We want a small companion robot that sits on the desk of someone who works alone. A PC does the talking. The robot gives it a figure: a body and a head, no arms, that look at you and gesture. I expect to sell about 50 a year. Bought parts and material should stay under 250 euros a robot, with at most 3,000 euros of tooling. We're a small product firm with printers, a mill, a lathe, a laser cutter and an electronics bench, and we have suppliers for sheet metal, castings, mouldings, machined parts and circuit boards.

The body should turn at least 50° each way, the head another 65° on top of that, and it should nod 20° up and down, all at up to 180°/s. The camera has to sit at least 430 mm above the desk, and the whole thing must fit under a 600 mm shelf. Keep the foot within 140 mm across, and nothing may sweep outside a 200 mm circle. It should weigh under 1.5 kg. Standing loose, it must pass the usual 10° tilt test for table equipment, also while it is open for service. Some customers will screw it down; then it should take a 25 N sideways shove at the head.

The eye is the webcam we already buy: 108 mm wide, 28 high, 25 deep, 70 g, lens in the middle, a microphone 19 mm either side, and its own USB lead to the PC. Movement commands come over Wi-Fi. Power is our stock 12 V, 10 A adapter with a 5.5 x 2.1 mm barrel plug. It lives indoors, in a dry room, a few hours a day. I want to reach the electronics with one small hand tool, without taking the robot apart.

# The design

**What the gestures and the shove ask for**

The gestures need little torque. Take 0.6 kg above the waist at a mean radius of 50 mm, which is 0.0015 kg m². Reaching 180°/s in 0.1 s is 31 rad/s², so the waist needs about 0.05 N m. The head, about 0.12 kg with its centre some 10 mm from its pivots, needs 0.012 N m to hold.

The shove is the hard case. With the head's pivots at 487 mm and the waist's horn at 242 mm, 25 N makes 6.1 N m at the waist. The tilt test is the other: a tall figure on a foot of at most 140 mm.

**Three equal servos**

Hobby servos on pulse signals would be cheaper, but they report neither position nor load, and open joints near fingers need a torque limit. I take one bus servo for all three axes: 1.96 N m at stall, 0.65 N m rated (a third of stall), 636°/s unloaded, with an encoder inside. One type also keeps the purchase price and spares simple. Three at stall draw 3 x 2.4 = 7.2 A, within the adapter's 10 A.

**Turning a tall body on a small servo**

If the torso stood on the horn alone, the servo's output bearings would take the whole 6.1 N m. A separate turntable bearing would carry it, but costs another bought part. The servo has a free idler disc on its far face, so a C-shaped strap goes round its nose and holds both discs. With seats 37.5 mm apart, the idler side takes 6.1 / 0.0375 = 163 N. A sleeve behind the shaft grips the servo's tail, and the strap swings in front of it. The neck repeats the arrangement on the same vertical line. Travel is ±60° at the waist and ±75° at the neck, with at least 3° more before the strap meets the stem under the sleeve.

**Nodding inside the 200 mm circle**

Putting the pitch servo at the end of the head is simplest. But the camera fills 108 of the head's 132 mm, so the servo would stand outside: 66 + 37 = 103 mm from the axis, beyond the circle before any bracket. I stand it upright behind the head instead, and join it by a 20 mm crank and a 19 mm link on two 3 x 8 x 3 ball bearings. The yoke that carries the head then sweeps a radius of 85 mm.

The linkage turns the crank 1.13 to 2.1 times as far as the head, so the head still gets 636 / 2.1 = 303°/s. At stall the crank gives 1.96 / 0.020 = 98 N across its arm, and the link carries somewhat more where it isn't square to the arm. Printed stops act at ±27°: nose up, a beak on the head's back meets a post on the yoke; nose down, a lobe on the crank meets the yoke's band.

The head hangs on two shoulder screws in reamed holes. Only the arm on the link's side locates it, with 0.3 mm of end play. The other screw floats 0.8 mm each way, because the widths of two large prints won't agree.

**Height, foot and tilt**

Column 163 mm, waist 84, torso 136 and neck 104 put the lens at 487 mm. A foot printed whole, Ø125 x 13 mm with a solid sole, would spare a piece, but it hardly passes the tilt test. The robot would weigh 1.1 kg with its centre of mass at an estimated 285 mm, which 10° moves 285 x tan 10° = 50 mm sideways. The sole's edge is 62 mm out, and the weight behind the axis and the open door take 11 of the 12 mm that remain. It would tip at 10.2°.

So the lowest 3 mm of the foot are a Ø125 steel plate, laser-cut and blackened, with 10 mm of solid print on top. Four countersunk screws hold it from below, and the eight holes for screwing the robot down run through both. The plate adds 0.29 kg and replaces 0.05 kg of print, which makes 1.34 kg. The centre of mass comes down to (1.1 x 285 + 0.24 x 1.5) / 1.34 = 234 mm, which 10° moves by 41 mm. The 11 mm shrink to 11 x 1.1 / 1.34 = 9 mm, so the robot tips where the tangent is (62 - 9) / 234, at 12.8°.

**Printing, because of the tooling limit**

Besides the steel plate there are 16 structural pieces. Even at 2,000 euros a mould that is 32,000 euros, or 640 per robot in the first year. All 16 are filament prints in PETG, which I prefer to PLA because servo cases get warm. Each piece is shaped for its print direction:

- The servo sleeves stand upright, so their pockets need no support.
- The yoke lies on its band, so the layers run along its arms. Its pivots are drilled and reamed in line.
- Crank, link and head back are solid, since they carry the link's force.
- Bearing seats are reamed to 7.94 mm, for 0.06 mm of press.

**A torso that opens**

A one-piece torso would save screws, but its Ø56.4 mm collar couldn't pass over the ears, about 80 mm across, by which the waist bracket holds the torso's sides. I split it into front and rear housings and two side panels round a Ø56 disc on the waist bracket. Ribs on the disc clock the housings. Pegs on the panels enter a round hole below and an upright slot above, so a difference in print height doesn't matter. The neck's deck closes the top and is screwed from all four sides.

The driver board, 65 x 30 mm, sits on the inside of a rear door that hinges on two screws. One M2 screw holds it shut, and it opens 80°.

**Leads without slip rings**

With limited turns, loops are enough. The power pair and the camera's lead run inside the column, loop behind the waist and enter above the collar. The neck's leads drop through a slot in the deck. Cable ties in the column, on the disc and under the deck take the pull, except on the waist and neck servos' leads, which only their plugs hold. The barrel socket is shut in between the column's back cover and two posts, which take the push of the plug.

**Assembly and service**

1. Screw the steel plate under the foot. Build the waist servo into its mount and bracket, then screw the mount onto the column.
2. Slide on the front and rear housings, then the side panels, screwing each before the next.
3. Build the neck on the bench: yaw servo, strap, yoke, pitch servo with crank and link. Lay the closed head in the yoke's open cradles, which hold it while washers and screws go in.
4. Lower the neck into the torso, plug the leads into the board, hang the door, and close the column last.

**Check against the brief**

- Travel: met. ±60°, ±75° and ±25°, against 50°, 65° and 20°.
- Speed: 636°/s at waist and neck and at least 303°/s at the head, unloaded, against 180°/s. Under load to be tested, with ample torque in hand at waist and neck (0.65 N m against about 0.05); the head is to be tested at its lower limit of 0.2 N m.
- Camera height: met, 487 mm with the head level and 485 mm fully nose down, against 430.
- Under the shelf: met, 516 mm against 600 at the worst point, the link's upper eye with the nose fully down.
- Foot: met, 125 mm against 140. Swept circle: met with the door shut, 170 mm against 200; missed with it open, 231 mm, so it must be shortened or the buyer asked.
- Mass: 900 g is my budget for ordinary prints, and a solid sole brings it to about 1.1 kg. With the steel plate in place of 3 mm of that sole it is 1.1 + 0.29 - 0.05 = 1.34 kg. To be weighed, against 1.5 kg.
- Tilt: estimated to tip at 12.8° with the door open, against 10°; to be tested.
- 25 N shove: to be tested. The waist servo's case screws hold an estimated 30 N. From the front, the waist strap's 23 x 10 mm upright sees 163 x 38 / 383 = 16 N/mm², where layers part at about 17, so it must be thickened or printed on its side.
- Camera and adapter: met by the barrel socket, 5.5 x 2.1 mm, and the head's pocket, 108.4 x 28.4 mm, except that its 25 mm depth still needs play.
- Wi-Fi: an ESP32 module on the driver board is to receive the commands; not in the model yet, to be placed and tested.
- Access to the electronics: met, one M2 screw frees the door.
- Cost: not costed against 250 euros; the parts list needs prices. Printing without moulds and a single servo type serve it. Tooling: met, no piece needs a mould or die, against 3,000 euros.
- A few hours a day: wear of gears and flexing leads isn't shown; it needs an endurance run.

Weak spots that stay open:

- At full stall, one corner of the yoke is estimated at 22 N/mm² across the layers, and the lug on the head's back at 19, where the print bears about 17. Both need thickening, and for the sake of fingers too, each servo's torque limit must never exceed the rated value.
- The gap under the head's rear edge can still close on a finger. At the rated value that would be with an estimated 55 N, so I set the pitch servo's own limit to 0.2 N m, for 55 x 0.2 / 0.65 = 17 N. That it still nods fast enough against its leads has to be tested. The edge still needs a guard, and the pinch at the two yaw straps a sum.
- There is no brake and no stop button; pulling the plug stops it. The buyer has to say whether that will do.
- The upper ends of the pitch servo's and camera's leads are held only by their plug and the camera. Like the waist and neck servos' leads, they must get ties.

design.py (build123d, millimetres) builds the pieces and their assembly, and ends with product, the parts list, where each made piece names the folder of its shop programs. Its other words: bodies: what moves as one, the first standing still; joins: how the copies of a body hold; joints: a tree, each at 0 in the pose drawn; after: joints that move first; holds_by: the pair that keeps a setting, or hand, or load; flexible: thin and springy; stops: copies that meet at the end of a range; loops: pins that close a linkage; cables: drawn only; order: each copy with the way it comes from, and how far; show: about six seconds of the product at work; comes_out: pulls right out; in_place: wound, tied or threaded where it sits; yearly: how many are made in a year; spec: the ratings, loads, sizes and flows of such a product; drives: what moves each axis; tools: tool points with their payload. Part 1 of 2:

FILE: design.py
"""Desktop companion: a printed figure with waist yaw, neck yaw and head pitch on three bus servos."""
import math

from build123d import *


WAIST_Z, TORSO_Z, NECK_Z = 223, 247, 422  # middle of the waist servo, rim of the collar, middle of the neck servo
PIVOT_Y, PIVOT_Z = -3, 65  # head pivots, from the middle of the neck servo
SHAFT_Y, SHAFT_Z = 48, 64  # pitch servo's shaft, likewise
WAIST, NECK, PITCH = -23, -9, 9
WAIST_TRAVEL, NECK_TRAVEL, PITCH_TRAVEL = 60, 75, 25  # each way from straight ahead
PITCH_STOP = PITCH_TRAVEL + 2  # where the head meets its stops

# ---- Fits and screws
SLIP, SEAM = 0.2, 0.3
M3, M3_PILOT, M3_CLEAR, M3_SINK, M3_BORE = 3, 2.5, 3.4, 6.8, 7.2
M2, M2_PILOT, M2_CLEAR, M2_SINK, M2_BORE = 2, 1.6, 2.3, 4, 4.6
SHORT, LONG = 12, 16  # two lengths of M3 countersunk screw
CAP_SCREW, CASE_SCREW, HORN_SCREW, LINK_SCREW, CATCH_SCREW, BOARD_SCREW = 10, 8, 6, 10, 8, 6
WASHER_BORE, WASHER_D, WASHER_T = 3.2, 7, 0.5
BUTTON_D, BUTTON_H = 5.7, 1.65

# ---- Bus servo, ST3215 pattern: shaft along z, horn up, tail toward +y
SERVO_W, SERVO_NOSE, SERVO_TAIL, SERVO_H = 25, 10, 35, 34
RIB_W, RIB_FROM, RIB_H = 14, 12, 1
HORN_D, HORN_T, HORN_PCD, HORN_HUB = 20, 2.5, 14, 9
OVER_DISCS, IDLER_FLOAT = 37.25, 0.25  # the ST3215 over horn and idler; the idler slides out on its post to meet a strap
HORN_FACE = OVER_DISCS / 2
DISC_FACE = {1: HORN_FACE, -1: HORN_FACE + IDLER_FLOAT}
SPLINE_D, SPLINE_ROOT, SPLINE_TEETH, IDLER_POST, CENTRE_BORE, HORN_GRIP = 5.9, 5.3, 25, 5, 6.2, 3.5
SPLINE_FROM, SPLINE_TO, CENTRE_SEAT = HORN_FACE - 7, HORN_FACE - 3, HORN_FACE - 2
POST_END = CENTRE_SEAT + IDLER_FLOAT + 0.1
CASE_X, CASE_Y_NOSE, CASE_Y_TOP, CASE_Y_BOTTOM = 10.25, 8.3, 29, 32.75  # its screw holes
PORT_X, PORT_Y = 5.2, 15  # its two bus sockets
PLUG_W, PLUG_T, PLUG_H, PLUG_IN, BUS_PITCH = 8.6, 3.6, 7.5, 5, 2.5  # Molex 5264, three ways
PLUG_GRIP = 0.04  # by which a plug is tight in its socket
SOCKET_W, SOCKET_T, SOCKET_H = 9.9, 4.9, 6  # Molex 5267
DISC_ACCESS = HORN_D + 1  # a bore that lets the idler's four screws through

# ---- Sleeve and strap of both yaw joints
SLEEVE_W, SLEEVE_FROM, SLEEVE_TO, SLEEVE_WALL, SLEEVE_ROUND, SLEEVE_EDGE = 32, 20, 37, 2.5, 1.5, 0.5
SLEEVE_TOP = SERVO_H / 2 + SLEEVE_WALL
STRAP_W, STRAP_INSIDE, STRAP_GAP, STRAP_SEAT, STRAP_EDGE = 23, 19, 39, 1, 0.8
STRAP_ROOM, OVERRUN, LEAD_ROOM = 0.6, 3, 9.5  # play round the strap, degrees free beyond the travel, room under the plug
STEM_W, STEM_BACK, STEM_WAIST = 26, 27, 22

# ---- Base
FLANGE_D, FLANGE_H, FLANGE_ROUND = 125, 13, 11
BALLAST_T, BALLAST_PCD = 3, 84  # steel plate, the lowest part of the foot
DESK_HOLES, DESK_PCD, DESK_HOLE, DESK_BORE, DESK_FLOOR, DESK_EDGE = 8, 109, 4, 7, 6, 0.6
FOOT_R, FOOT_BLEND, FOOT_CREASE = 37, 6, (34, 46)  # the front corners run out between these angles
COLUMN_TOP, COLUMN_FRONT, COLUMN_BACK, COLUMN_ROUND, COLUMN_WALL = 163, 28, 27, 3, 3
FOOT_BACK_W = 2 * math.sqrt(FOOT_R ** 2 - COLUMN_BACK ** 2)
ROOM_FLOOR, ROOM_BACK, SPIGOT_H, SOCKET_BACK_WALL = 7, 16, 18.5, 2
CAP_H, CAP_SCREW_Z, CAP_SCREW_Y, CAP_ROUND, STEM_BLEND = 22, 177, 21.5, 4, 6
COVER_T, COVER_TOP, COVER_LEDGE, COVER_BEVEL = 8, 159, 2, 3
COVER_SCREW_Y, COVER_SCREW_Z = 23, 81
INLET_Z, INLET_BOSS, INLET_PROUD = 23, 12, 3
LEAD_NOTCH, USB_NOTCH = (8, 9.5), (4.5, 4)  # width and depth
BARREL_D, BARREL_PIN, BARREL_L = 5.5, 2.1, 9.5  # 5.5 x 2.1 power connector
NOSE_D, NOSE_L, ADAPTER_W, ADAPTER_T, ADAPTER_L = 8, 11, 14, 11, 18  # the inlet's screw-terminal adapter
POST_GAP, POST_WALL, POST_BACK, POST_GRIP = 6, 2.5, 5, 3.5  # two posts behind it
TIE_Z, TIE_W, TIE_T, TIE_SPAN, TIE_BRIDGE, TIE_ROOM, TIE_HEAD = 90, 2.5, 1, 5.4, 2.5, 0.6, (4.6, 3.6)  # cable ties
WIRE, POWER_WIRE, USB_LEAD = 1.3, 1.8, 3.5  # 22 AWG thin-wall servo cores, 20 AWG twin, camera lead
USB_L, USB_W, USB_T = 22, 15, 7.5  # moulding of the USB-A plug

# ---- Waist bracket
WAIST_STRAP_FRONT, WAIST_STRAP_LOW, WAIST_STEM_FRONT, WAIST_LEAD_FROM = 29, 31.5, 7, 12
DISC_D, EAR_W, EAR_T, EAR_REACH = 56, 10, 12, 13.5
DISC_NOTCH_ANGLE, DISC_NOTCH, DISC_TIE_Y = 205, (18, 6), 14
KEY_X, KEY_W, KEY_H, KEY_REACH = 14, 3, 4, 22.5  # two keys on the disc, which clock the housings

# ---- Torso: heights from the rim of the collar
TORSO_W, TORSO_H, TORSO_CROWN, TORSO_EDGE = 92, 136, 32, 6
COLLAR_D, COLLAR_H, COLLAR_SCREW_Z = 63, 11, 5.5
COLLAR_CREASE = (36, 56)  # the torso's corners run out between these angles
# z, half width, half depth, corner x, corner y, corner radius
TORSO_ROWS = [(15, 36, 31.8, 24.5, 26.5, 20), (20, 41.5, 32, 30, 28.6, 14), (25, 44.5, 32, 36.5, 28.8, 10),
              (30, 45.6, 32, 42.5, 28.2, 8), (35, 45.9, 32, 45.3, 27.9, 7), (39, TORSO_W / 2, TORSO_CROWN, TORSO_W / 2, 27.8, 6.5)]
PANEL_X, PANEL_Y = 41, 20  # where the side panels meet the housings
ROOM_LEDGE, LEDGE_H, DECK_LEDGE = 27, 1.5, (2, 3)
TOP_SCREW_X, TOP_SCREW_Y, TOP_SCREW_Z, SIDE_SCREW_Y, SIDE_SCREW_Z, TAPER_SCREW_Z = 30, 28, 131, 24, 77, 20
TAPER_SCREW_X = 42
SHOULDER_SCREW_X = PANEL_X + 3  # the head seats in 3 mm of wall
PEG_D, PEG_L, PEG_Z, PEG_SLOT = 3.6, 3, (52, 112), 5  # pegs that carry the side panels on the housings
ARCH_W, ARCH_FOOT, ARCH_TOP, TONGUE_W, TONGUE_TOP, ARCH_FLOOR = 41, 51, 108, 7, 91, 22.5
DOOR_W, DOOR_TOP, HINGE_Z, KNUCKLE_R, DOOR_OPENS = 72, 126, 40, 4, 80
HINGE_BOSS, HINGE_BORE = 1.5, 3.2
CATCH_Z, CATCH_SEAT, CATCH_TURNS = 122, 29, 17
STOP_T, CATCH_TAB_W, CATCH_TAB_H, STILE_LUG_W, STILE_LUG_H = 7, 14, 8, 4, 8  # what the door shuts against
DIMPLE_Z, DIMPLE_R, DIMPLE_DEPTH, CABLE_ARCH = 128.5, 7, 4.5, 21
NICK_W, NICK_DEPTH, NICK_LIP = 12, 1.5, 1.5  # for a nail, in the door's top edge

# ---- Driver board, on the inside of the door
BOARD_L, BOARD_W, BOARD_T, BOARD_ROUND, BOARD_HOLES, BOARD_HOLE = 65, 30, 1.6, 2, (58, 23), 2.2
BOARD_Z, STANDOFF_D, STANDOFF_H = 96, 5.5, 4
HEADER_AT, HEADER_PITCH, HEADER_POST, HEADER_HOLE = (-21, -9), 3.96, 1.14, 1.7  # JST VH, two ways
HEADER_W, HEADER_DEEP, HEADER_BASE, HEADER_H, MATED_H = 7.9, (-4.8, 2), 3.2, 9.4, 16.5
LATCH_W, LATCH_T, LATCH_WALL, LATCH_BARB = 5.4, 1, 1.2, 0.5
BUS_X, BUS_Y = (-21, -14, -7), 8.5
DISPLAY_AT, DISPLAY_L, DISPLAY_W, DISPLAY_RISE = (-10, -7.5), 36, 12, 6

# ---- Neck: heights from the middle of the neck servo
DECK = TORSO_Z + TORSO_H - NECK_Z
DECK_T, DOME_H, NECK_STEM_FRONT, PEDESTAL_BACK = 10, 9, 9.5, 33
LEAD_SLOT_AT, LEAD_SLOT, SLOT_LUG, SLOT_ROUND = (-30, 0), (17, 22), (15, 7), 1.5  # the lug takes the shoulder screw
TAB_Y, TAB_W, TAB_T, TAB_H = 2, 14, 7, 10  # under the deck, for a cable tie
NECK_STRAP_FRONT, NECK_STRAP_END, NECK_STRAP_ROUND = 26, 27, 6
PLATE_FOOT, PLATE_TOP, PLATE_BOSS, WING_W, WING_DEPTH, WING_ROUND, PLATE_SCREW = 20.5, 33.5, 27, 54, 13, 2, 14
TAIL_W, TAIL_BEND, TAIL_END, HEEL_Z, HEEL_ROUND, TAIL_TOP = 39, 32, 69, 27, 10, 38
HEEL_SEAM_AT, HEEL_SEAM = (66.5, 28.5), 1.6
SEAT_WALL, SEAT_TOP, SEAT_BLEND = 3.3, 48, 9
YOKE_W, YOKE_ARM, YOKE_H, YOKE_ROUND, YOKE_FLARE, YOKE_EDGE = 154, 7.5, 11, 46, 21, 0.8
YOKE_INSIDE_ROUND = 50  # the arms thicken toward the stem
CHEEK_T, CHEEK_FROM, CHEEK_TO, CHEEK_KNEE, CHEEK_Z, CHEEK_TOP, CHEEK_BLEND = 6, 22, 64, 47, 39.5, 61, 10
PIVOT_BORE, SHOULDER_D, SHOULDER_L, PIVOT_THREAD, PIVOT_HEAD = 4, 3.95, 6, 8, (7, 2)  # shoulder screw
END_PLAY, BOSS_PLAY, OUTER_WASHER = 0.1, 0.2, (4.3, 8, WASHER_T)  # the arm on the link's side locates the head; its bolt's shoulder sets the end play
PIVOT_FLOAT, RELIEF_D = 0.8, 8.8  # in the other arm the shoulder slides each way, to take up the widths of yoke and head
CRADLE_LEAN = 35  # the cradles in the arms open upward and forward

# ---- Head: from the pivot axis
HEAD_W, HEAD_H, HEAD_FACE, HEAD_BACK, FACE_T, HEAD_RIM, HEAD_EDGE = 132, 34, 6, 26, 2.5, 1.8, 0.8
HEAD_BOSS, BOSS_ROOT, BOSS_END = 9, 11.5, 68.7
LENS_D, LENS_MOUTH, MIC_X, MIC_D, MIC_MOUTH, SLIT = 15.5, 18, 19, 4.2, 7, 1.6
CAMERA_W, CAMERA_H, CAMERA_DEPTH, CAMERA_LEAD = 108, 28, 25, (-24, -9)
BACK_SCREW_X = 59

# ---- Pitch linkage
CRANK_R, LINK_L, LUG_Y, LUG_Z = 20, 19, 32.5, 9
LEVER_W, LEVER_T, LINK_T, LINK_EYE, LINK_WAIST, PIP_D, SWING_ROOM = 8.5, 6, 3.6, 12, 7, 5.6, 0.4
LEVER_X = HORN_FACE + LEVER_T
LINK_X = LEVER_X + SWING_ROOM
BEAK_FROM, BEAK_R, POST_FRONT = 8, 37.5, 26  # nose up, a beak on the head's back lands on a post of the yoke
LOBE_R, LOBE_ROUND, LOBE_ROOT = 18, 0.8, 1.8  # nose down, a lobe on the crank lands on top of the yoke
HORN_TURN = 45  # the horn's screws lie along and across the crank, either side of the lobe's root
SCOOP_W, SCOOP_DEPTH, SCOOP_TOP = 12, 3, -2  # room for the link's lower eye in the head's back
BEARING_BORE, BEARING_D, BEARING_W, INNER_RING, BEARING_SHOULDER = 3, 8, 3, 4.6, 6.9  # MR83ZZ
BEARING_SEAT = 5 / 16 * 25.4  # a 5/16 inch reamer leaves 0.06 of press
BEARING_X = LINK_X + LINK_T - BEARING_W  # the link's shoulders lie between levers and bearings, so it can't walk off

LOW = (Align.CENTER, Align.CENTER, Align.MIN)
HIGH = (Align.CENTER, Align.CENTER, Align.MAX)
SIDES = (-1, 1)


# ---- Features that several pieces share
def seat(point, out):
    """Where a screw's head bears; z points out of the work."""
    return Plane(origin=point, z_dir=out).location


def moved(by, seats):
    return [by * s for s in seats]


def block(xs, ys, zs, mode=Mode.ADD):
    with Locations((min(xs), min(ys), min(zs))):
        Box(*(abs(b - a) for a, b in (xs, ys, zs)), align=Align.MIN, mode=mode)


def span(width):
    return -width / 2, width / 2


def bore(seats, d, depth, above=0):
    with Locations(*[s * Pos(0, 0, above) for s in seats]):
        Cylinder(d / 2, depth + above, align=HIGH, mode=Mode.SUBTRACT)


def countersink(seats, depth, clear=M3_CLEAR, sink=M3_SINK, above=4):
    with Locations(*seats):
        Cone(clear / 2, sink / 2, (sink - clear) / 2, align=HIGH, mode=Mode.SUBTRACT)
    bore(seats, clear, depth)
    bore(seats, sink, 0, above)


def pilot(seats, screw, d=M3_PILOT):
    bore(seats, d, screw + 1.5)


def horn_seats(side):
    """The four M3 screws of a horn (1) or an idler (-1), on their 14 mm circle."""
    return [Rot(0, 0, 45 + 90 * k) * seat((HORN_PCD / 2, 0, side * (DISC_FACE[side] + HORN_GRIP)), (0, 0, side)) for k in range(4)]


def case_seats(side):
    return [seat((s * CASE_X, CASE_Y_TOP if side > 0 else CASE_Y_BOTTOM, side * SLEEVE_TOP), (0, 0, side)) for s in SIDES]


def tie_at(point, into, along):
    """Where a cable tie holds leads down on a face: y points into the work, z along the leads."""
    return Plane(origin=point, x_dir=Vector(into).cross(Vector(along)), z_dir=along).location


def tie_loop(thickness, width, play=0):
    """A band round the leads and a bridge in the print."""
    with BuildPart() as loop:
        with BuildSketch():
            with Locations((0, (TIE_BRIDGE - USB_LEAD) / 2)):
                for grown, mode in ((thickness, Mode.ADD), (play, Mode.SUBTRACT)):
                    RectangleRounded(TIE_SPAN + 2 * grown, TIE_BRIDGE + USB_LEAD + 2 * grown, POWER_WIRE / 2 + grown, mode=mode)
        extrude(amount=width / 2, both=True)
    return loop.part


def tie_tunnel(at):
    add(at * tie_loop(TIE_T + TIE_ROOM, TIE_W + TIE_ROOM), mode=Mode.SUBTRACT)


def back_half_width(z):
    """Half the width of the column's flat back."""
    return (FOOT_BACK_W + (STEM_W - FOOT_BACK_W) * (z - FLANGE_H) / (COLUMN_TOP - FLANGE_H)) / 2


def back_outline(inset, z0, z1):
    with BuildSketch(Plane.XZ) as outline:
        Polygon(*[(s * (back_half_width(z) - inset), z) for s, z in ((-1, z0), (1, z0), (1, z1), (-1, z1))], align=None)
    return outline.sketch


# ---- Where the servos and screws sit
PITCH_SERVO = Plane(origin=(0, SHAFT_Y, SHAFT_Z), x_dir=(0, -1, 0), z_dir=(1, 0, 0)).location
BOARD = Pos(0, PANEL_Y - STANDOFF_H, BOARD_Z) * Rot(90, 0, 0)
AT_INLET = Pos(0, COLUMN_BACK + INLET_PROUD, INLET_Z) * Rot(-90, 0, 0)
TORSO_ON_WAIST, TORSO_ON_NECK = Pos(0, 0, TORSO_Z - WAIST_Z), Pos(0, 0, TORSO_Z - NECK_Z)
COVER_INSIDE = COLUMN_BACK - COVER_T
BALLAST_SEATS = [Rot(0, 0, 22.5 + 90 * k) * seat((BALLAST_PCD / 2, 0, 0.3), (0, 0, -1)) for k in range(4)]  # sunk a little, clear of the desk
SLOT_WALL = LEAD_SLOT_AT[0] + LEAD_SLOT[0] / 2
COLUMN_TIE = tie_at((0, COVER_INSIDE, TIE_Z), (0, 1, 0), (0, 0, 1))
DISC_TIE = tie_at((0, DISC_TIE_Y, COLLAR_H), (0, 0, -1), (0, 1, 0))
DECK_TIE = tie_at((SLOT_WALL, TAB_Y, DECK - DECK_T - TAB_H / 2), (1, 0, 0), (0, 0, 1))
PROUD = 0.5  # the side screws stand a little out of their countersinks
CAP_SEATS = [seat((s * (STEM_W / 2 + PROUD), y * CAP_SCREW_Y, CAP_SCREW_Z), (s, 0, 0)) for s in SIDES for y in SIDES]
COVER_SEATS = [seat((s * (back_half_width(COVER_SCREW_Z) + 1), COVER_SCREW_Y, COVER_SCREW_Z), (s, 0, 0)) for s in SIDES]
COLLAR_SEATS = {way: seat((way[0] * COLLAR_D / 2, way[1] * COLLAR_D / 2, COLLAR_SCREW_Z), (*way, 0)) for way in ((0, -1), (0, 1), (-1, 0), (1, 0))}
TOP_SEATS = {y: [seat((s * TOP_SCREW_X, y * TOP_SCREW_Y, TOP_SCREW_Z), (0, y, 0)) for s in SIDES] for y in SIDES}
SHOULDER_SEATS = {s: seat((s * SHOULDER_SCREW_X, 0, TOP_SCREW_Z), (s, 0, 0)) for s in SIDES}
SIDE_SEATS = {(s, y): seat((s * (TORSO_W / 2 + PROUD), y * SIDE_SCREW_Y, SIDE_SCREW_Z), (s, 0, 0)) for s in SIDES for y in SIDES}
HINGE_SEATS = {s: seat((s * (TORSO_W / 2 + PROUD), SIDE_SCREW_Y, HINGE_Z), (s, 0, 0)) for s in SIDES}
TAPER_SEATS = {s: seat((s * TAPER_SCREW_X, 0, TAPER_SCREW_Z), (s, 0, -1)) for s in SIDES}
PEG_SEATS = {(s, y): [seat((s * PANEL_X, y * SIDE_SCREW_Y, z), (s, 0, 0)) for z in PEG_Z] for s in SIDES for y in SIDES}
TORSO_SHELLS = [("Front housing", (0, -1), [COLLAR_SEATS[0, -1]]), ("Rear housing", (0, 1), [COLLAR_SEATS[0, 1]]),
                *[(name, (s, 0), [SIDE_SEATS[s, -1], SIDE_SEATS[s, 1], COLLAR_SEATS[s, 0], TAPER_SEATS[s]]) for name, s in (("Right panel", -1), ("Left panel", 1))]]
CATCH_SEAT_AT = seat((0, CATCH_SEAT, CATCH_Z), (0, 1, 0))
BOARD_SEATS = [BOARD * Pos(x * BOARD_HOLES[0] / 2, y * BOARD_HOLES[1] / 2, BOARD_T) for x in SIDES for y in SIDES]
PLATE_SEATS = moved(Pos(0, 0, PLATE_SCREW - HORN_SCREW), horn_seats(1))
PIVOT_SEATS = [seat((s * (YOKE_W / 2 + END_PLAY + WASHER_T), 0, 0), (s, 0, 0)) for s in SIDES]
CRADLE_DEPTH = {s: YOKE_ARM + WASHER_T + END_PLAY + play - SHOULDER_L for s, play in zip(SIDES, (PIVOT_FLOAT, BOSS_PLAY))}
BACK_SEATS = [seat((s * BACK_SCREW_X, HEAD_BACK, 0), (0, 1, 0)) for s in SIDES]
CAMERA_FRONT = FACE_T - HEAD_FACE
CAMERA_BACK = CAMERA_FRONT + CAMERA_DEPTH
LUG_SEAT = seat((BEARING_X + BEARING_W, LUG_Y, LUG_Z), (1, 0, 0))
CRANK_SEAT = Pos(0, CRANK_R, BEARING_X + BEARING_W)
CRANK_HORN_SEATS = moved(Rot(0, 0, HORN_TURN), horn_seats(1))
BAND_TOP, STEM_INSIDE, HUB_BACK = PIVOT_Z + YOKE_H / 2, SHAFT_Y + SERVO_W / 2 + SLIP, SHAFT_Y + HORN_D / 2 + 2 * SWING_ROOM


def linkage(pitch):
    """The crank's turn and the link's place for a pitch of the head, on the neck."""
    lug = (Pos(0, PIVOT_Y, PIVOT_Z) * Rot(pitch, 0, 0) * Pos(0, LUG_Y, LUG_Z)).position
    dy, dz = lug.Y - SHAFT_Y, lug.Z - SHAFT_Z
    apart = math.hypot(dy, dz)
    turn = math.atan2(dz, dy) % math.tau + math.acos((CRANK_R ** 2 + apart ** 2 - LINK_L ** 2) / (2 * CRANK_R * apart))
    pin = Vector(BEARING_X, SHAFT_Y + CRANK_R * math.cos(turn), SHAFT_Z + CRANK_R * math.sin(turn))
    along = math.degrees(math.atan2(lug.Z - pin.Z, lug.Y - pin.Y))
    return math.degrees(turn) - 270, Pos(pin) * Rot(along - 270, 0, 0) * Rot(*PITCH_SERVO.orientation)


def sleeve(travel, floor, notch_from):
    """Cuts the servo's pocket, its screw holes, the way for its plug and lead, and the room in which the strap swings."""
    half, swing = SERVO_H / 2, STRAP_W / 2 + STRAP_ROOM
    block(span(SERVO_W + 2 * SLIP), (0, SLEEVE_TO), (-half, half + SLIP), Mode.SUBTRACT)
    block(span(RIB_W + 2 * SLIP), (0, SLEEVE_TO), (half, half + RIB_H + SLIP), Mode.SUBTRACT)
    with BuildSketch(Plane.XZ.offset(-SLEEVE_FROM)) as mouth:
        with Locations((0, 0.6)):
            Rectangle(SERVO_W + 2 * SLIP + 1, SERVO_H + SLIP + 0.2)
    extrude(mouth.sketch, amount=-0.6, taper=45, mode=Mode.SUBTRACT)
    block([v - PORT_X for v in span(PLUG_W + 1)], (0, SLEEVE_FROM), (-half - LEAD_ROOM, -half), Mode.SUBTRACT)
    with BuildSketch(Plane.YZ.offset(-PORT_X)) as notch:
        with Locations((SLEEVE_FROM, -half)):
            Rectangle(SLEEVE_FROM - notch_from, LEAD_ROOM, align=Align.MAX)
        fillet(notch.vertices().group_by(Axis.Y)[0], 2)
    extrude(notch.sketch, amount=-SLEEVE_W, mode=Mode.SUBTRACT)
    with BuildSketch(Plane.XY.offset(floor)) as swept:
        Circle(swing)
        for s in SIDES:
            Rectangle(2 * swing, STRAP_W, rotation=s * (travel + OVERRUN), align=(Align.CENTER, Align.MAX))
    extrude(swept.sketch, amount=-floor, mode=Mode.SUBTRACT)
    for side in SIDES:
        countersink(case_seats(side), SLEEVE_WALL + SLIP, M2_CLEAR, M2_SINK, above=25)


def strap_seats(top_seats):
    """Cuts the seats in which horn and idler slide home, and their screw holes."""
    with BuildSketch() as way_in:
        Circle(HORN_D / 2 + SLIP)
        Rectangle(HORN_D + 2 * SLIP, HORN_D, align=(Align.CENTER, Align.MIN))
    for side in SIDES:
        extrude(way_in.sketch, amount=side * DISC_FACE[side], mode=Mode.SUBTRACT)
        with BuildSketch(Plane.YZ) as lead_in:
            Polygon(*[(y, side * z) for y, z in ((HORN_D / 2, DISC_FACE[side]), (STRAP_W / 2, DISC_FACE[side]), (STRAP_W / 2, DISC_FACE[side] + 0.5))], align=None)
        extrude(lead_in.sketch, amount=HORN_D / 2, both=True, mode=Mode.SUBTRACT)
    bore(top_seats + horn_seats(-1), M3_CLEAR, PLATE_SCREW)
    bore(top_seats + horn_seats(-1), CENTRE_BORE, 0, above=14)


def strap(front, low, high, outer_round):
    """The C that goes round a servo's nose, with a boss for the idler and one for the horn."""
    gap, boss = STRAP_GAP / 2, HORN_FACE - STRAP_SEAT
    with BuildPart() as part:
        with BuildSketch(Plane.YZ) as side:
            Polygon((0, -low), (0, -gap), (-STRAP_INSIDE, -gap), (-STRAP_INSIDE, gap), (0, gap), (0, high), (-front, high), (-front, -low), align=None)
            fillet(side.vertices().filter_by(lambda v: abs(v.X + STRAP_INSIDE) < 0.01), 2.5)
            if outer_round:
                fillet(side.vertices().group_by(Axis.X)[0], outer_round)
        extrude(amount=STRAP_W / 2, both=True)
        if outer_round:
            chamfer(part.edges().filter_by(Plane.YZ).filter_by(lambda e: e.center().Y < -0.01), STRAP_EDGE)
        for z0, z1 in ((-low, -boss), (boss, high)):
            with Locations((0, 0, z0)):
                Cylinder(STRAP_W / 2, z1 - z0, align=LOW)
    return part.part


# ---- Base
def column(inset):
    """The column's body, from a round foot with a flat back to an oblong top."""
    r, back, half, front = FOOT_R - inset, COLUMN_BACK, STEM_W / 2 - inset, inset - COLUMN_FRONT
    on = lambda degrees: (r * math.sin(math.radians(degrees)), -r * math.cos(math.radians(degrees)), FLANGE_H)
    corner = 180 - math.degrees(math.acos(back / r))
    marks = [-corner, -FOOT_CREASE[1], -FOOT_CREASE[0], *FOOT_CREASE, corner]
    foot = [Edge.make_three_point_arc(on(a), on((a + b) / 2), on(b)) for a, b in zip(marks, marks[1:])] + [Edge.make_line(on(corner), on(-corner))]
    with BuildLine(Plane.XY.offset(COLUMN_TOP)) as top:
        FilletPolyline((-half, back), (-half, front), (half, front), (half, back), radius=COLUMN_ROUND)
        Line((half, back), (-half, back))
    return Solid.make_loft([Wire(foot), top.wire()], ruled=True)


def make_base():
    with BuildPart() as room:
        add(column(COLUMN_WALL))
        extrude(room.faces().sort_by(Axis.Z)[0], amount=FLANGE_H - ROOM_FLOOR)
        block(span(FLANGE_D), (ROOM_BACK, FLANGE_D), (0, COLUMN_TOP), Mode.SUBTRACT)
        with BuildSketch(Plane.XZ):
            Polygon((-FOOT_R, COVER_TOP - FOOT_R), (0, COVER_TOP), (FOOT_R, COVER_TOP - FOOT_R), (FOOT_R, COLUMN_TOP + 1), (-FOOT_R, COLUMN_TOP + 1), align=None)
        extrude(amount=FLANGE_D, both=True, mode=Mode.SUBTRACT)
    with BuildPart() as part:
        with BuildSketch(Plane.XZ) as rim:
            Rectangle(FLANGE_D / 2, FLANGE_H, align=Align.MIN)
            fillet(rim.vertices().group_by(Axis.X)[-1].sort_by(Axis.Y)[-1], FLANGE_ROUND)
            # the steel plate takes the lowest part; the print's edge above it is bevelled
            Polygon((0, 0), (FLANGE_D / 2 + 1, 0), (FLANGE_D / 2 + 1, BALLAST_T + 1.5), (FLANGE_D / 2 - 0.5, BALLAST_T), (0, BALLAST_T), align=None, mode=Mode.SUBTRACT)
        revolve(axis=Axis.Z)
        add(column(0))
        foot = part.edges().filter_by(lambda e: abs(e.center().Z - FLANGE_H) < 0.01 and e.center().Y < COLUMN_BACK - 1 and e.center().length < FOOT_R + 6)
        fillet(foot, FOOT_BLEND)
        # spigot for the waist mount
        block(span(STEM_W - 2 * (COLUMN_WALL + SLIP)), (COLUMN_WALL + SLIP - COLUMN_FRONT, COLUMN_BACK - SOCKET_BACK_WALL - SLIP), (COLUMN_TOP, COLUMN_TOP + SPIGOT_H))
        chamfer(part.edges().group_by(Axis.Z)[-1], 0.8)
        pilot(CAP_SEATS + BALLAST_SEATS, CAP_SCREW)
        add(room.part, mode=Mode.SUBTRACT)
        # opening and rebate for the back cover
        extrude(Pos(0, ROOM_BACK - 1, 0) * back_outline(COLUMN_WALL + COVER_LEDGE, FLANGE_H, COVER_TOP - COVER_LEDGE), amount=-(COLUMN_BACK - ROOM_BACK + 1), mode=Mode.SUBTRACT)
        extrude(Pos(0, COLUMN_BACK, 0) * back_outline(COLUMN_WALL, FLANGE_H, COVER_TOP), amount=COVER_T, mode=Mode.SUBTRACT)
        countersink(COVER_SEATS, 8)
        # two posts take the push of the supply's plug and keep the inlet from turning; the camera's lead passes between them
        back, under = COVER_INSIDE - ADAPTER_L - SLIP, INLET_Z - ADAPTER_T / 2 - SLIP
        for s in SIDES:
            block((s * POST_GAP / 2, s * (ADAPTER_W / 2 + SLIP + POST_WALL)), (back - POST_BACK, back + POST_GRIP), (ROOM_FLOOR, under + POST_GRIP))
        block(span(ADAPTER_W + 2 * SLIP), (back, COVER_INSIDE - COVER_T), (under, INLET_Z), Mode.SUBTRACT)
        chamfer(part.edges(Select.LAST).filter_by(lambda e: abs(e.center().Y - back - POST_GRIP) < 0.01 and abs(e.center().X) < ADAPTER_W / 2 + 0.3 and e.center().Z > under - 0.01), 0.6)
        with PolarLocations(DESK_PCD / 2, DESK_HOLES):
            Cylinder(DESK_HOLE / 2, FLANGE_H, align=LOW, mode=Mode.SUBTRACT)
            with Locations((0, 0, DESK_FLOOR)):
                Cylinder(DESK_BORE / 2, FLANGE_H, align=LOW, mode=Mode.SUBTRACT)
        mouths = part.edges(Select.LAST).filter_by(lambda e: e.bounding_box().min.Z > DESK_FLOOR + 1 and e.length < 4 * DESK_BORE)
        fillet(mouths, DESK_EDGE)
    return part.part


def make_foot_plate():
    with BuildPart() as part:
        Cylinder(FLANGE_D / 2, BALLAST_T, align=LOW)
        countersink(BALLAST_SEATS, BALLAST_T)
        with PolarLocations(DESK_PCD / 2, DESK_HOLES):
            Cylinder(DESK_HOLE / 2, BALLAST_T, align=LOW, mode=Mode.SUBTRACT)
    return part.part


def make_column_cover():
    with BuildPart() as part:
        extrude(Pos(0, COLUMN_BACK, 0) * back_outline(COLUMN_WALL + SLIP, FLANGE_H + SLIP, COVER_TOP - SEAM), amount=COVER_T)
        chamfer(part.edges().group_by(Axis.Y)[0], 0.5)
        chamfer(part.edges().group_by(Axis.Y)[-1].sort_by(Axis.Z)[-1], COVER_BEVEL)
        pilot(COVER_SEATS, SHORT)
        tie_tunnel(COLUMN_TIE)
        with Locations(AT_INLET):
            Cylinder(INLET_BOSS / 2, INLET_PROUD, align=HIGH)
        bore([AT_INLET], NOSE_D + SLIP, NOSE_L)
        with BuildSketch(Plane.XZ):
            for z, (width, depth) in ((COVER_TOP, LEAD_NOTCH), (FLANGE_H, USB_NOTCH)):
                with Locations((0, z)):
                    SlotOverall(2 * depth, width, rotation=90)
        extrude(amount=-COLUMN_BACK, mode=Mode.SUBTRACT)
    return part.part


def make_waist_mount():
    foot = COLUMN_TOP - WAIST_Z
    top, half = foot + CAP_H, SERVO_H / 2
    with BuildPart() as part:
        with BuildSketch(Plane.YZ) as side:
            Polygon((-COLUMN_FRONT, foot), (STEM_BACK, foot), (STEM_BACK, -half), (WAIST_STEM_FRONT, -half), (WAIST_STEM_FRONT, top), (-COLUMN_FRONT, top), align=None)
            fillet(side.vertices().filter_by(lambda v: abs(v.X - WAIST_STEM_FRONT) + abs(v.Y - top) < 0.01), STEM_BLEND)
            fillet(side.vertices().group_by(Axis.X)[0].sort_by(Axis.Y)[-1], CAP_ROUND)
        extrude(amount=STEM_W / 2, both=True)
        fillet(part.edges().filter_by(Axis.Z).group_by(Axis.Y)[0], COLUMN_ROUND)
        with BuildSketch(Plane.XZ) as shoulders:  # the stem is slimmer than the cap, and blends into it
            with Locations((STEM_WAIST / 2, top - 1)):
                Rectangle(STEM_W, -foot, align=Align.MIN)
            fillet(shoulders.vertices().group_by(Axis.X)[0].sort_by(Axis.Y)[0], STEM_BLEND)
            mirror(about=Plane.YZ)
        extrude(amount=SLEEVE_TO, both=True, mode=Mode.SUBTRACT)
        with BuildSketch(Plane.XZ.offset(-SLEEVE_FROM)):
            RectangleRounded(SLEEVE_W, 2 * SLEEVE_TOP, SLEEVE_ROUND)
        extrude(amount=SLEEVE_FROM - SLEEVE_TO)
        fillet(part.edges().group_by(Axis.Y)[-1], SLEEVE_EDGE)
        sleeve(WAIST_TRAVEL, -WAIST_STRAP_LOW - 1, WAIST_LEAD_FROM)
        # socket for the column's spigot, and the way to the idler's screws
        block(span(STEM_W - 2 * COLUMN_WALL), (COLUMN_WALL - COLUMN_FRONT, STEM_BACK - SOCKET_BACK_WALL), (foot, foot + SPIGOT_H + SEAM), Mode.SUBTRACT)
        chamfer(part.faces().sort_by(Axis.Z)[0].inner_wires()[0].edges(), 0.5)
        bore([Pos(0, 0, -half)], DISC_ACCESS, -half - foot - SPIGOT_H + 3)
        countersink(moved(Pos(0, 0, -WAIST_Z), CAP_SEATS), COLUMN_WALL + 1)
    return part.part


def keys(top, play, mode):
    """Two ribs across the waist's disc, whose ends enter the front and the rear housing."""
    for s in SIDES:
        block([s * KEY_X + v for v in span(KEY_W + 2 * play)], span(2 * (KEY_REACH + play)), (top, top + KEY_H + play), mode)


def make_waist_bracket():
    rim = TORSO_Z - WAIST_Z
    top = rim + COLLAR_H
    with BuildPart() as ears:  # they lie against the taper of the side panels
        root = ROOM_LEDGE - SLIP
        tip, knee = root + EAR_REACH, top + LEDGE_H
        with BuildSketch(Plane.XZ):
            Polygon((root - EAR_T, top), (root, top), (root, knee), (tip, knee + EAR_REACH), (tip, knee + EAR_REACH + 2), (tip - EAR_T / 3, knee + EAR_REACH + EAR_T / 2), align=None)
        revolve(axis=Axis.Z)
        block(span(TORSO_W), span(EAR_W), (0, TORSO_H), Mode.INTERSECT)
    with BuildPart() as part:
        add(strap(WAIST_STRAP_FRONT, WAIST_STRAP_LOW, rim, 0))
        with Locations((0, 0, rim)):
            Cylinder(DISC_D / 2, COLLAR_H, align=LOW)
        chamfer(part.edges().group_by(Axis.Z)[-1], 0.5)
        keys(top, 0, Mode.ADD)
        chamfer(part.edges().filter_by(lambda e: abs(abs(e.center().Y) - KEY_REACH) < 0.01 and e.center().Z > top + 1), 0.5)
        add(ears.part)
        tie_tunnel(TORSO_ON_WAIST * DISC_TIE)
        strap_seats(horn_seats(1))
        pilot(moved(TORSO_ON_WAIST, [*COLLAR_SEATS.values(), *TAPER_SEATS.values()]), SHORT)
        with BuildSketch(Plane.XY.offset(rim)):  # notch for the waist servo's lead
            with Locations(Rot(0, 0, DISC_NOTCH_ANGLE) * Pos(DISC_D / 2, 0)):
                SlotOverall(*DISC_NOTCH)
        extrude(amount=COLLAR_H, mode=Mode.SUBTRACT)
    return part.part


# ---- Torso
def torso_section(z, a, b, x, y, corner):
    with BuildSketch(Plane.XY.offset(z)) as section:
        with BuildLine():
            for s in SIDES:
                ThreePointArc((-x, s * y), (0, s * b), (x, s * y))
                Line((s * x, -y), (s * x, y)) if a == x else ThreePointArc((s * x, -y), (s * a, 0), (s * x, y))
        make_face()
        fillet(section.vertices(), corner)
    return section.sketch


def torso_skin():
    """The whole torso: a round collar, a taper lofted from it, and a crowned box with a rounded top."""
    on = lambda degrees: (COLLAR_D / 2 * math.cos(math.radians(degrees)), COLLAR_D / 2 * math.sin(math.radians(degrees)), COLLAR_H)
    first, last = COLLAR_CREASE
    marks = [-first, first, last, 180 - last, 180 - first, 180 + first, 180 + last, 360 - last, 360 - first]
    rings = [[Edge.make_three_point_arc(on(a), on((a + b) / 2), on(b)) for a, b in zip(marks, marks[1:])]]
    sections = [torso_section(*row) for row in TORSO_ROWS]
    for section in sections:
        arcs = sorted(section.edges(), key=lambda e: (math.atan2((e @ 0.5).Y, (e @ 0.5).X) + 0.1) % math.tau)
        ends = [sorted((e @ 0, e @ 1), key=lambda p: (e @ 0.5).cross(p).Z) for e in arcs]
        rings.append([Edge.make_spline([p, e @ 0.5, q]) if e.geom_type == GeomType.LINE else Edge.make_three_point_arc(p, e @ 0.5, q) for e, (p, q) in zip(arcs, ends)])
    with BuildPart() as chest:
        extrude(sections[-1], amount=TORSO_H - TORSO_ROWS[-1][0], dir=(0, 0, 1))
        fillet(chest.edges().group_by(Axis.Z)[-1], TORSO_EDGE)
    with BuildPart() as skin:
        add(Solid.make_loft([Wire(ring) for ring in rings]))
        extrude(Face(Wire(rings[0])), amount=COLLAR_H, dir=(0, 0, -1))
        add(chest.part)
        bore([Pos(0, 0, COLLAR_H)], DISC_D + 2 * SLIP, COLLAR_H)
        Cone(DISC_D / 2 + SLIP + 0.5, DISC_D / 2 + SLIP, 0.5, align=LOW, mode=Mode.SUBTRACT)
    return skin.part


def housing(y):
    """The front (-1) or rear (1) slab between the side panels, with its piece of the collar."""
    with BuildPart() as part:
        add(torso_skin())
        block(span(2 * PANEL_X), (y * PANEL_Y, y * TORSO_W), (-1, TORSO_H + 1), Mode.INTERSECT)
        countersink([COLLAR_SEATS[0, y]], 5)
        countersink(TOP_SEATS[y], TOP_SCREW_Y - PANEL_Y)
        bore(TOP_SEATS[y], M3_BORE, 0, above=5)
        pilot([SIDE_SEATS[s, y] for s in SIDES], SHORT)
        keys(COLLAR_H, SLIP, Mode.SUBTRACT)
        for s in SIDES:  # a hole locates the panel's lower peg; an upright slot only keeps it from turning
            bore(PEG_SEATS[s, y][:1], PEG_D + SEAM, PEG_L + SLIP)
            with BuildSketch(Plane.YZ.offset(s * PANEL_X)) as slot:
                with Locations((y * SIDE_SCREW_Y, PEG_Z[1])):
                    SlotOverall(PEG_SLOT, PEG_D + SEAM, rotation=90)
            extrude(slot.sketch, amount=-s * (PEG_L + SLIP), mode=Mode.SUBTRACT)
    return part.part


def make_front_housing():
    with BuildPart() as part:
        add(housing(-1))
        with BuildSketch(Plane.XZ.offset(ARCH_FLOOR)):  # arched recess in the chest
            for width, top, mode in ((ARCH_W, ARCH_TOP, Mode.ADD), (TONGUE_W, TONGUE_TOP, Mode.SUBTRACT)):
                with Locations((0, top - width / 2)):
                    Circle(width / 2, mode=mode)
                    Rectangle(width, top - width / 2 - ARCH_FOOT, align=(Align.CENTER, Align.MAX), mode=mode)
        extrude(amount=TORSO_CROWN, mode=Mode.SUBTRACT)
    return part.part


def door_stops(play, mode):
    """The tab for the door's screw, and a lug on each stile that takes a side screw."""
    deep = (PANEL_Y, PANEL_Y + STOP_T)
    block(span(CATCH_TAB_W + 2 * play), deep, (DOOR_TOP - CATCH_TAB_H - play, DOOR_TOP + SEAM), mode)
    for s in SIDES:
        block((s * (DOOR_W / 2 - STILE_LUG_W - play), s * (DOOR_W / 2 + SEAM)), deep, [SIDE_SCREW_Z + v for v in span(STILE_LUG_H + 2 * play)], mode)


def make_rear_housing():
    sill, out = HINGE_Z - KNUCKLE_R - SEAM, TORSO_CROWN + 2
    with BuildPart() as part:
        add(housing(1))
        with BuildSketch(Plane.YZ):  # door opening, with a bevelled sill
            Polygon((PANEL_Y, sill), (SIDE_SCREW_Y + 3, sill), (out, sill - 4), (out, DOOR_TOP + SEAM), (PANEL_Y, DOOR_TOP + SEAM), align=None)
        extrude(amount=DOOR_W / 2 + SEAM, both=True, mode=Mode.SUBTRACT)
        door_stops(0, Mode.ADD)
        for s in SIDES:  # bosses that lengthen the hinge screws' thread
            with Locations(seat((s * (DOOR_W / 2 + SEAM), SIDE_SCREW_Y, HINGE_Z), (s, 0, 0))):
                Cylinder(KNUCKLE_R - SEAM, HINGE_BOSS, align=HIGH)
        pilot([SIDE_SEATS[s, 1] for s in SIDES], SHORT)
        pilot([CATCH_SEAT_AT], CATCH_SCREW, M2_PILOT)
        pilot(HINGE_SEATS.values(), LONG)
        with Locations((0, TORSO_CROWN + DIMPLE_R - DIMPLE_DEPTH, DIMPLE_Z)):  # a dimple bares the door's top edge to a fingertip
            Sphere(DIMPLE_R, mode=Mode.SUBTRACT)
            Cylinder(DIMPLE_R, TORSO_H - DIMPLE_Z, align=LOW, mode=Mode.SUBTRACT)
        with BuildSketch(Plane.XZ) as arch:
            with Locations((0, COLLAR_H)):
                Circle(CABLE_ARCH / 2)
                Rectangle(CABLE_ARCH, CABLE_ARCH, align=(Align.CENTER, Align.MAX), mode=Mode.SUBTRACT)
        extrude(amount=-out, mode=Mode.SUBTRACT)
    return part.part


def make_door():
    out = TORSO_CROWN + 2
    corner = KNUCKLE_R * math.sqrt(0.5)
    with BuildPart() as part:
        with BuildSketch(Plane.YZ):  # a round knuckle, and a bevel above it that clears the sill
            with Locations((SIDE_SCREW_Y, HINGE_Z)):
                Circle(KNUCKLE_R)
            Polygon((PANEL_Y, HINGE_Z), (SIDE_SCREW_Y + corner, HINGE_Z + corner), (out, HINGE_Z + out - SIDE_SCREW_Y), (out, DOOR_TOP), (PANEL_Y, DOOR_TOP), align=None)
        extrude(amount=DOOR_W / 2, both=True)
        add(torso_skin(), mode=Mode.INTERSECT)
        door_stops(SEAM, Mode.SUBTRACT)
        bore([CATCH_SEAT_AT], M2_CLEAR, CATCH_SEAT - PANEL_Y)
        bore([CATCH_SEAT_AT], M2_BORE, 0, above=5)
        with BuildSketch(Plane.YZ):  # the nick slopes inward behind a lip, and opens into the recess for the tab
            root = PANEL_Y + STOP_T
            Polygon((root, DOOR_TOP), (root, DOOR_TOP - NICK_DEPTH), (TORSO_CROWN - NICK_LIP, DOOR_TOP), align=None)
        extrude(amount=NICK_W / 2, both=True, mode=Mode.SUBTRACT)
        for s in SIDES:
            block((s * (DOOR_W / 2 - HINGE_BOSS), s * DOOR_W), (0, out), (0, HINGE_Z + KNUCKLE_R), Mode.SUBTRACT)
        bore(HINGE_SEATS.values(), HINGE_BORE, LONG + 1.5)
        with Locations(*[s * Pos(0, 0, -BOARD_T) for s in BOARD_SEATS]):  # posts for the board
            Cylinder(STANDOFF_D / 2, STANDOFF_H, align=HIGH)
        pilot(BOARD_SEATS, BOARD_SCREW, M2_PILOT)
    return part.part


def side_panel():
    """The panel on +x, with its piece of the taper and the collar."""
    with BuildPart() as room:
        Cylinder(ROOM_LEDGE, COLLAR_H + LEDGE_H, align=LOW)
        with Locations((0, 0, COLLAR_H + LEDGE_H)):
            Cone(ROOM_LEDGE, ROOM_LEDGE + TORSO_H, TORSO_H, align=LOW)
        block(span(2 * PANEL_X), span(TORSO_W), (0, TORSO_H + 1), Mode.INTERSECT)
    with BuildPart() as part:
        add(torso_skin())
        block((0, TORSO_W), span(TORSO_W), (-1, TORSO_H + 1), Mode.INTERSECT)
        for y in SIDES:
            block((0, PANEL_X), (y * (PANEL_Y - SLIP), y * TORSO_W), (-1, TORSO_H + 1), Mode.SUBTRACT)
        add(room.part, mode=Mode.SUBTRACT)
        block((PANEL_X - DECK_LEDGE[0], PANEL_X), span(PANEL_Y), (TORSO_H - DECK_T - DECK_LEDGE[1], TORSO_H - DECK_T))  # ledge for the neck
        with Locations(*PEG_SEATS[1, -1], *PEG_SEATS[1, 1]):
            Cylinder(PEG_D / 2, PEG_L, align=HIGH)
        chamfer(part.edges(Select.LAST).group_by(Axis.X)[0], 0.4)
        countersink([COLLAR_SEATS[1, 0], TAPER_SEATS[1], SHOULDER_SEATS[1], SIDE_SEATS[1, -1], SIDE_SEATS[1, 1], HINGE_SEATS[1]], 6)
        bore([SHOULDER_SEATS[1]], M3_BORE, 0, above=3)
    return part.part


def make_left_panel():
    return side_panel()


def make_right_panel():
    with BuildPart() as part:
        add(mirror(side_panel(), about=Plane.YZ, mode=Mode.PRIVATE))
    return part.part


def make_driver_board():
    with BuildPart() as part:
        with BuildSketch():
            RectangleRounded(BOARD_L, BOARD_W, BOARD_ROUND)
            with GridLocations(*BOARD_HOLES, 2, 2):
                Circle(BOARD_HOLE / 2, mode=Mode.SUBTRACT)
            with Locations(HEADER_AT), GridLocations(HEADER_PITCH, 0, 2, 1):
                Circle(HEADER_HOLE / 2, mode=Mode.SUBTRACT)
        extrude(amount=BOARD_T)
    return part.part

# ---- Neck
def make_neck_pedestal():
    half, front, dome = SERVO_H / 2, SLIP - PANEL_Y, DECK + DOME_H
    with BuildPart() as part:
        block(span(2 * (PANEL_X - SLIP)), span(2 * (PANEL_Y - SLIP)), (DECK - DECK_T, DECK))
        chamfer(part.edges().group_by(Axis.Z)[0], 0.5)
        with BuildSketch(Plane.YZ):  # dome in front, and the neck that leans back to the sleeve
            with BuildLine():
                ThreePointArc((front, DECK), (front / 2 - 1, dome - 2.6), (0, dome))
                Polyline((0, dome), (SLEEVE_FROM, dome), (SLEEVE_FROM, -SLEEVE_TOP), (PEDESTAL_BACK, -SLEEVE_TOP))
                ThreePointArc((PEDESTAL_BACK, -SLEEVE_TOP), (PEDESTAL_BACK - 4, DECK + 9), (-front, DECK))
                Line((-front, DECK), (front, DECK))
            make_face()
        extrude(amount=SLEEVE_W / 2, both=True)
        block(span(STEM_W - 1), (NECK_STEM_FRONT, SLEEVE_FROM), (dome, -half))
        with BuildSketch(Plane.XZ.offset(-SLEEVE_FROM)) as frame:
            Rectangle(SLEEVE_W, 2 * SLEEVE_TOP)
            fillet(frame.vertices().group_by(Axis.Y)[-1], SLEEVE_ROUND)
        extrude(amount=SLEEVE_FROM - SLEEVE_TO)
        fillet(part.edges().group_by(Axis.Y)[-1].filter_by(lambda e: e.center().Z > -half), SLEEVE_EDGE)
        sleeve(NECK_TRAVEL, dome, 0)
        bore([Pos(0, 0, dome)], DISC_ACCESS, DOME_H + DECK_T)
        with BuildSketch(Plane.XY.offset(DECK)):
            with Locations(LEAD_SLOT_AT):
                RectangleRounded(*LEAD_SLOT, 3)
            with Locations((LEAD_SLOT_AT[0] - LEAD_SLOT[0] / 2, 0)):
                RectangleRounded(*SLOT_LUG, 2, mode=Mode.SUBTRACT)
        extrude(amount=-DECK_T, mode=Mode.SUBTRACT)
        fillet(part.edges(Select.LAST).filter_by(Plane.XY).group_by(Axis.Z)[-1].filter_by(lambda e: abs(e.center().X - LEAD_SLOT_AT[0]) < LEAD_SLOT[0] / 2 + 0.1), SLOT_ROUND)  # the leads bend over this edge
        block((SLOT_WALL, SLOT_WALL + TAB_T), [TAB_Y + v for v in span(TAB_W)], (DECK - DECK_T - TAB_H, DECK - DECK_T))
        tie_tunnel(DECK_TIE)
        pilot(moved(TORSO_ON_NECK, TOP_SEATS[-1] + TOP_SEATS[1]), LONG)
        pilot(moved(TORSO_ON_NECK, SHOULDER_SEATS.values()), CAP_SCREW)
    return part.part


def make_neck_strap():
    with BuildPart() as part:
        add(strap(NECK_STRAP_FRONT, NECK_STRAP_END, NECK_STRAP_END, NECK_STRAP_ROUND))
        strap_seats(PLATE_SEATS)
    return part.part


def fork():
    """The yoke's stem, which flares into a band round the back of the head, and the two arms."""
    arm, low = YOKE_W / 2 - YOKE_ARM, PIVOT_Z - YOKE_H / 2
    with BuildPart() as part:
        with BuildSketch(Plane.XY.offset(TAIL_TOP), mode=Mode.PRIVATE) as room:  # beside the crank the band comes forward to its hub
            Polygon((-arm, PIVOT_Y), (arm, PIVOT_Y), (arm, HUB_BACK), (SERVO_H / 2, HUB_BACK), (SERVO_H / 2, STEM_INSIDE), (-arm, STEM_INSIDE), align=None)
            fillet(room.vertices().filter_by(lambda v: v.Y > 0 and abs(v.X) > SERVO_H), YOKE_INSIDE_ROUND)
        with BuildSketch(Plane.XY.offset(TAIL_TOP)) as plan:
            with Locations((0, PIVOT_Y)):
                Rectangle(YOKE_W, TAIL_END - PIVOT_Y, align=(Align.CENTER, Align.MIN))
            fillet(plan.vertices().group_by(Axis.Y)[-1], YOKE_ROUND)
            add(room.sketch_local, mode=Mode.SUBTRACT)
        extrude(amount=BAND_TOP - TAIL_TOP)
        with BuildSketch(Plane.XZ) as under:
            with Locations((TAIL_W / 2, low)):
                Rectangle(YOKE_W, low, align=(Align.MIN, Align.MAX))
            fillet(under.vertices().group_by(Axis.X)[0].sort_by(Axis.Y)[-1], YOKE_FLARE)
            mirror(about=Plane.YZ)
        extrude(amount=YOKE_W, both=True, mode=Mode.SUBTRACT)
        with Locations(*[seat((s * YOKE_W / 2, PIVOT_Y, PIVOT_Z), (s, 0, 0)) for s in SIDES]):
            Cylinder(YOKE_H / 2, YOKE_ARM, align=HIGH)
        for s in SIDES:  # a cradle carries the head's spigot and catches the inner washer
            with BuildSketch(Plane.YZ.offset(s * (YOKE_W / 2 - YOKE_ARM))):
                with Locations(Pos(PIVOT_Y, PIVOT_Z) * Rot(0, 0, CRADLE_LEAN)):
                    Circle(WASHER_D / 2 + SLIP)
                    Rectangle(WASHER_D + 2 * SLIP, YOKE_H, align=(Align.CENTER, Align.MIN))
            extrude(amount=s * CRADLE_DEPTH[s], mode=Mode.SUBTRACT)
        bore(moved(Pos(0, PIVOT_Y, PIVOT_Z), PIVOT_SEATS), PIVOT_BORE, YOKE_ARM)
    return part.part


def make_yoke():
    floor, wall, back, lane = SHAFT_Z - SERVO_TAIL, SHAFT_Y - SERVO_W / 2 - SLIP, STEM_INSIDE, HORN_FACE - SWING_ROOM
    with BuildPart() as part:
        with BuildSketch(Plane.YZ) as side:  # the tail, with the wall that the pitch servo stands against
            Polygon((0, PLATE_FOOT), (TAIL_BEND, PLATE_FOOT), (TAIL_END, HEEL_Z), (TAIL_END, SEAT_TOP), (back, SEAT_TOP), (back, TAIL_TOP), (wall, TAIL_TOP),
                    (wall, SEAT_TOP), (wall - SEAT_WALL, SEAT_TOP), (wall - SEAT_WALL, PLATE_TOP), (0, PLATE_TOP), align=None)
            for y, z, radius in ((wall - SEAT_WALL, PLATE_TOP, SEAT_BLEND), (back, TAIL_TOP, STEM_BLEND), (TAIL_END, HEEL_Z, HEEL_ROUND), (TAIL_BEND, PLATE_FOOT, TAIL_W)):
                fillet(side.vertices().sort_by_distance((y, z, 0))[0], radius)
            with Locations(HEEL_SEAM_AT):  # seam across the heel
                Rectangle(HEEL_SEAM, HEEL_SEAM, mode=Mode.SUBTRACT)
        extrude(amount=TAIL_W / 2, both=True)
        block((BEAK_FROM, lane), (POST_FRONT, wall), (PLATE_TOP, SEAT_TOP))  # post for the head's beak
        block((lane, TAIL_W), (POST_FRONT, wall), (TAIL_TOP, SEAT_TOP), Mode.SUBTRACT)  # room for the crank
        with BuildSketch(Plane.XY.offset(PLATE_FOOT)):
            RectangleRounded(WING_W, WING_DEPTH, WING_ROUND)
        extrude(amount=PLATE_TOP - PLATE_FOOT)
        with Locations((0, 0, NECK_STRAP_END)):
            Cylinder(PLATE_BOSS / 2, PLATE_TOP - NECK_STRAP_END, align=LOW)
        add(fork())
        fillet(part.edges().group_by(Axis.Z)[-1].sort_by(Axis.Y)[-1], YOKE_EDGE)  # runs round the arms and down to the heel
        bore([Pos(0, PIVOT_Y, PIVOT_Z) * PIVOT_SEATS[0]], RELIEF_D, WASHER_T + PIVOT_FLOAT)  # relief behind the floating pivot's outer washer
        with BuildSketch(Plane.YZ.offset(SERVO_H / 2)) as cheek:  # on the link's side a thick cheek ties the stem to the tail
            Polygon((CHEEK_FROM, floor), (CHEEK_TO, floor), (CHEEK_TO, BAND_TOP), (HUB_BACK, BAND_TOP), (HUB_BACK, CHEEK_TOP), (CHEEK_KNEE, CHEEK_Z),
                    (wall - SEAT_WALL, CHEEK_Z), (CHEEK_FROM, PLATE_TOP), align=None)
            for corner in ((CHEEK_KNEE, CHEEK_Z, 0), (HUB_BACK, CHEEK_TOP, 0)):
                fillet(cheek.vertices().sort_by_distance(corner)[0], CHEEK_BLEND)
        extrude(amount=CHEEK_T)
        with BuildSketch(Plane.XY.offset(PLATE_FOOT)):  # saddle for the strap
            Circle(STRAP_W / 2 + SLIP)
            Rectangle(STRAP_W + 2 * SLIP, STRAP_W, align=(Align.CENTER, Align.MAX))
        extrude(amount=NECK_STRAP_END - PLATE_FOOT, mode=Mode.SUBTRACT)
        bore(PLATE_SEATS, M3_CLEAR, PLATE_SCREW)
        bore(PLATE_SEATS, CENTRE_BORE, 0, above=PLATE_TOP - NECK_STRAP_END)
        # pocket for the pitch servo's tail, with a groove for its rib
        block((-SERVO_H / 2 - SLIP, SERVO_H / 2), (wall, back), (floor, SEAT_TOP), Mode.SUBTRACT)
        block((0, lane), (SHAFT_Y - RIB_W / 2 - SLIP, SHAFT_Y + RIB_W / 2 + SLIP), (floor, BAND_TOP), Mode.SUBTRACT)
        bore(moved(PITCH_SERVO, case_seats(1) + case_seats(-1)), M2_CLEAR, SLEEVE_WALL + SLIP)
        bore(moved(PITCH_SERVO, case_seats(1)), M2_BORE, 0, above=CHEEK_T)
    return part.part


def make_crank():
    flank = math.degrees(math.asin((HORN_D - LEVER_W) / 2 / CRANK_R))
    touch = lambda s, y, d: (s * d / 2 * math.cos(math.radians(flank)), y + d / 2 * math.sin(math.radians(flank)))
    at_stop, land = Rot(0, 0, -linkage(PITCH_STOP)[0]), SHAFT_Z - BAND_TOP
    root = at_stop * Pos(-math.sqrt((HORN_D / 2) ** 2 - land ** 2), land, HORN_FACE + LEVER_T / 2)
    with BuildPart() as part:
        with BuildSketch(Plane.XY.offset(HORN_FACE)):
            with BuildLine():
                for s in SIDES:
                    Line(touch(s, 0, HORN_D), touch(s, CRANK_R, LEVER_W))
                ThreePointArc(touch(-1, 0, HORN_D), (0, -HORN_D / 2), touch(1, 0, HORN_D))
                ThreePointArc(touch(-1, CRANK_R, LEVER_W), (0, CRANK_R + LEVER_W / 2), touch(1, CRANK_R, LEVER_W))
            make_face()
        extrude(amount=LEVER_T)
        with Locations((0, CRANK_R, LEVER_X)):
            Cylinder(PIP_D / 2, BEARING_X - LEVER_X, align=LOW)
        with BuildSketch(Plane.XY.offset(HORN_FACE + HORN_GRIP)):  # the horn screws' heads lie below the link
            with PolarLocations(HORN_PCD, 2, 135 + HORN_TURN, 180):
                SlotCenterToCenter(HORN_PCD, CENTRE_BORE)
        extrude(amount=LEVER_T, mode=Mode.SUBTRACT)
        with BuildSketch(Plane.XY.offset(HORN_FACE)) as lobe:  # the lobe lies flat on the yoke when the head is at its lower stop
            Circle(LOBE_R)
            with Locations(at_stop):  # its back slopes down into the arm
                Polygon((-LOBE_R, land), (-LOBE_R, -LOBE_R), (CRANK_R, land), align=None, mode=Mode.INTERSECT)
            fillet(lobe.vertices().sort_by(Axis.Y)[:2], LOBE_ROUND)
        extrude(amount=LEVER_T)
        fillet(part.edges().filter_by(Axis.Z).sort_by_distance(root.position)[0], LOBE_ROOT)
        bore(CRANK_HORN_SEATS, M3_CLEAR, HORN_GRIP)
        bore(CRANK_HORN_SEATS, CENTRE_BORE, 0, above=LEVER_T)
        bore([Pos(0, 0, LEVER_X)], M3_CLEAR, LEVER_T)
        pilot([CRANK_SEAT], LINK_SCREW)
    return part.part


def make_link():
    eyes = [Pos(0, y, 0) for y in (0, LINK_L)]
    with BuildPart() as part:
        with BuildSketch(Plane.XY.offset(BEARING_W)) as outline:
            with Locations(*eyes):
                Circle(LINK_EYE / 2)
            Rectangle(LINK_WAIST, LINK_L, align=(Align.CENTER, Align.MIN))
            fillet(outline.vertices().filter_by(lambda v: abs(abs(v.X) - LINK_WAIST / 2) < 0.01), 4)
        extrude(amount=-LINK_T)
        mouths = [e * Pos(0, 0, BEARING_W) for e in eyes]
        bore(mouths, BEARING_SHOULDER, LINK_T)
        countersink(mouths, BEARING_W, BEARING_SEAT, BEARING_SEAT + 0.6)  # seats for MR83ZZ
    return part.part


# ---- Head
def pill(width, height, y0, y1, mode=Mode.ADD):
    with BuildSketch(Plane.XZ.offset(-y0), mode=Mode.PRIVATE) as outline:
        SlotOverall(width, height)
    extrude(Plane.XZ.offset(-y0) * outline.sketch_local, amount=y0 - y1, mode=mode)
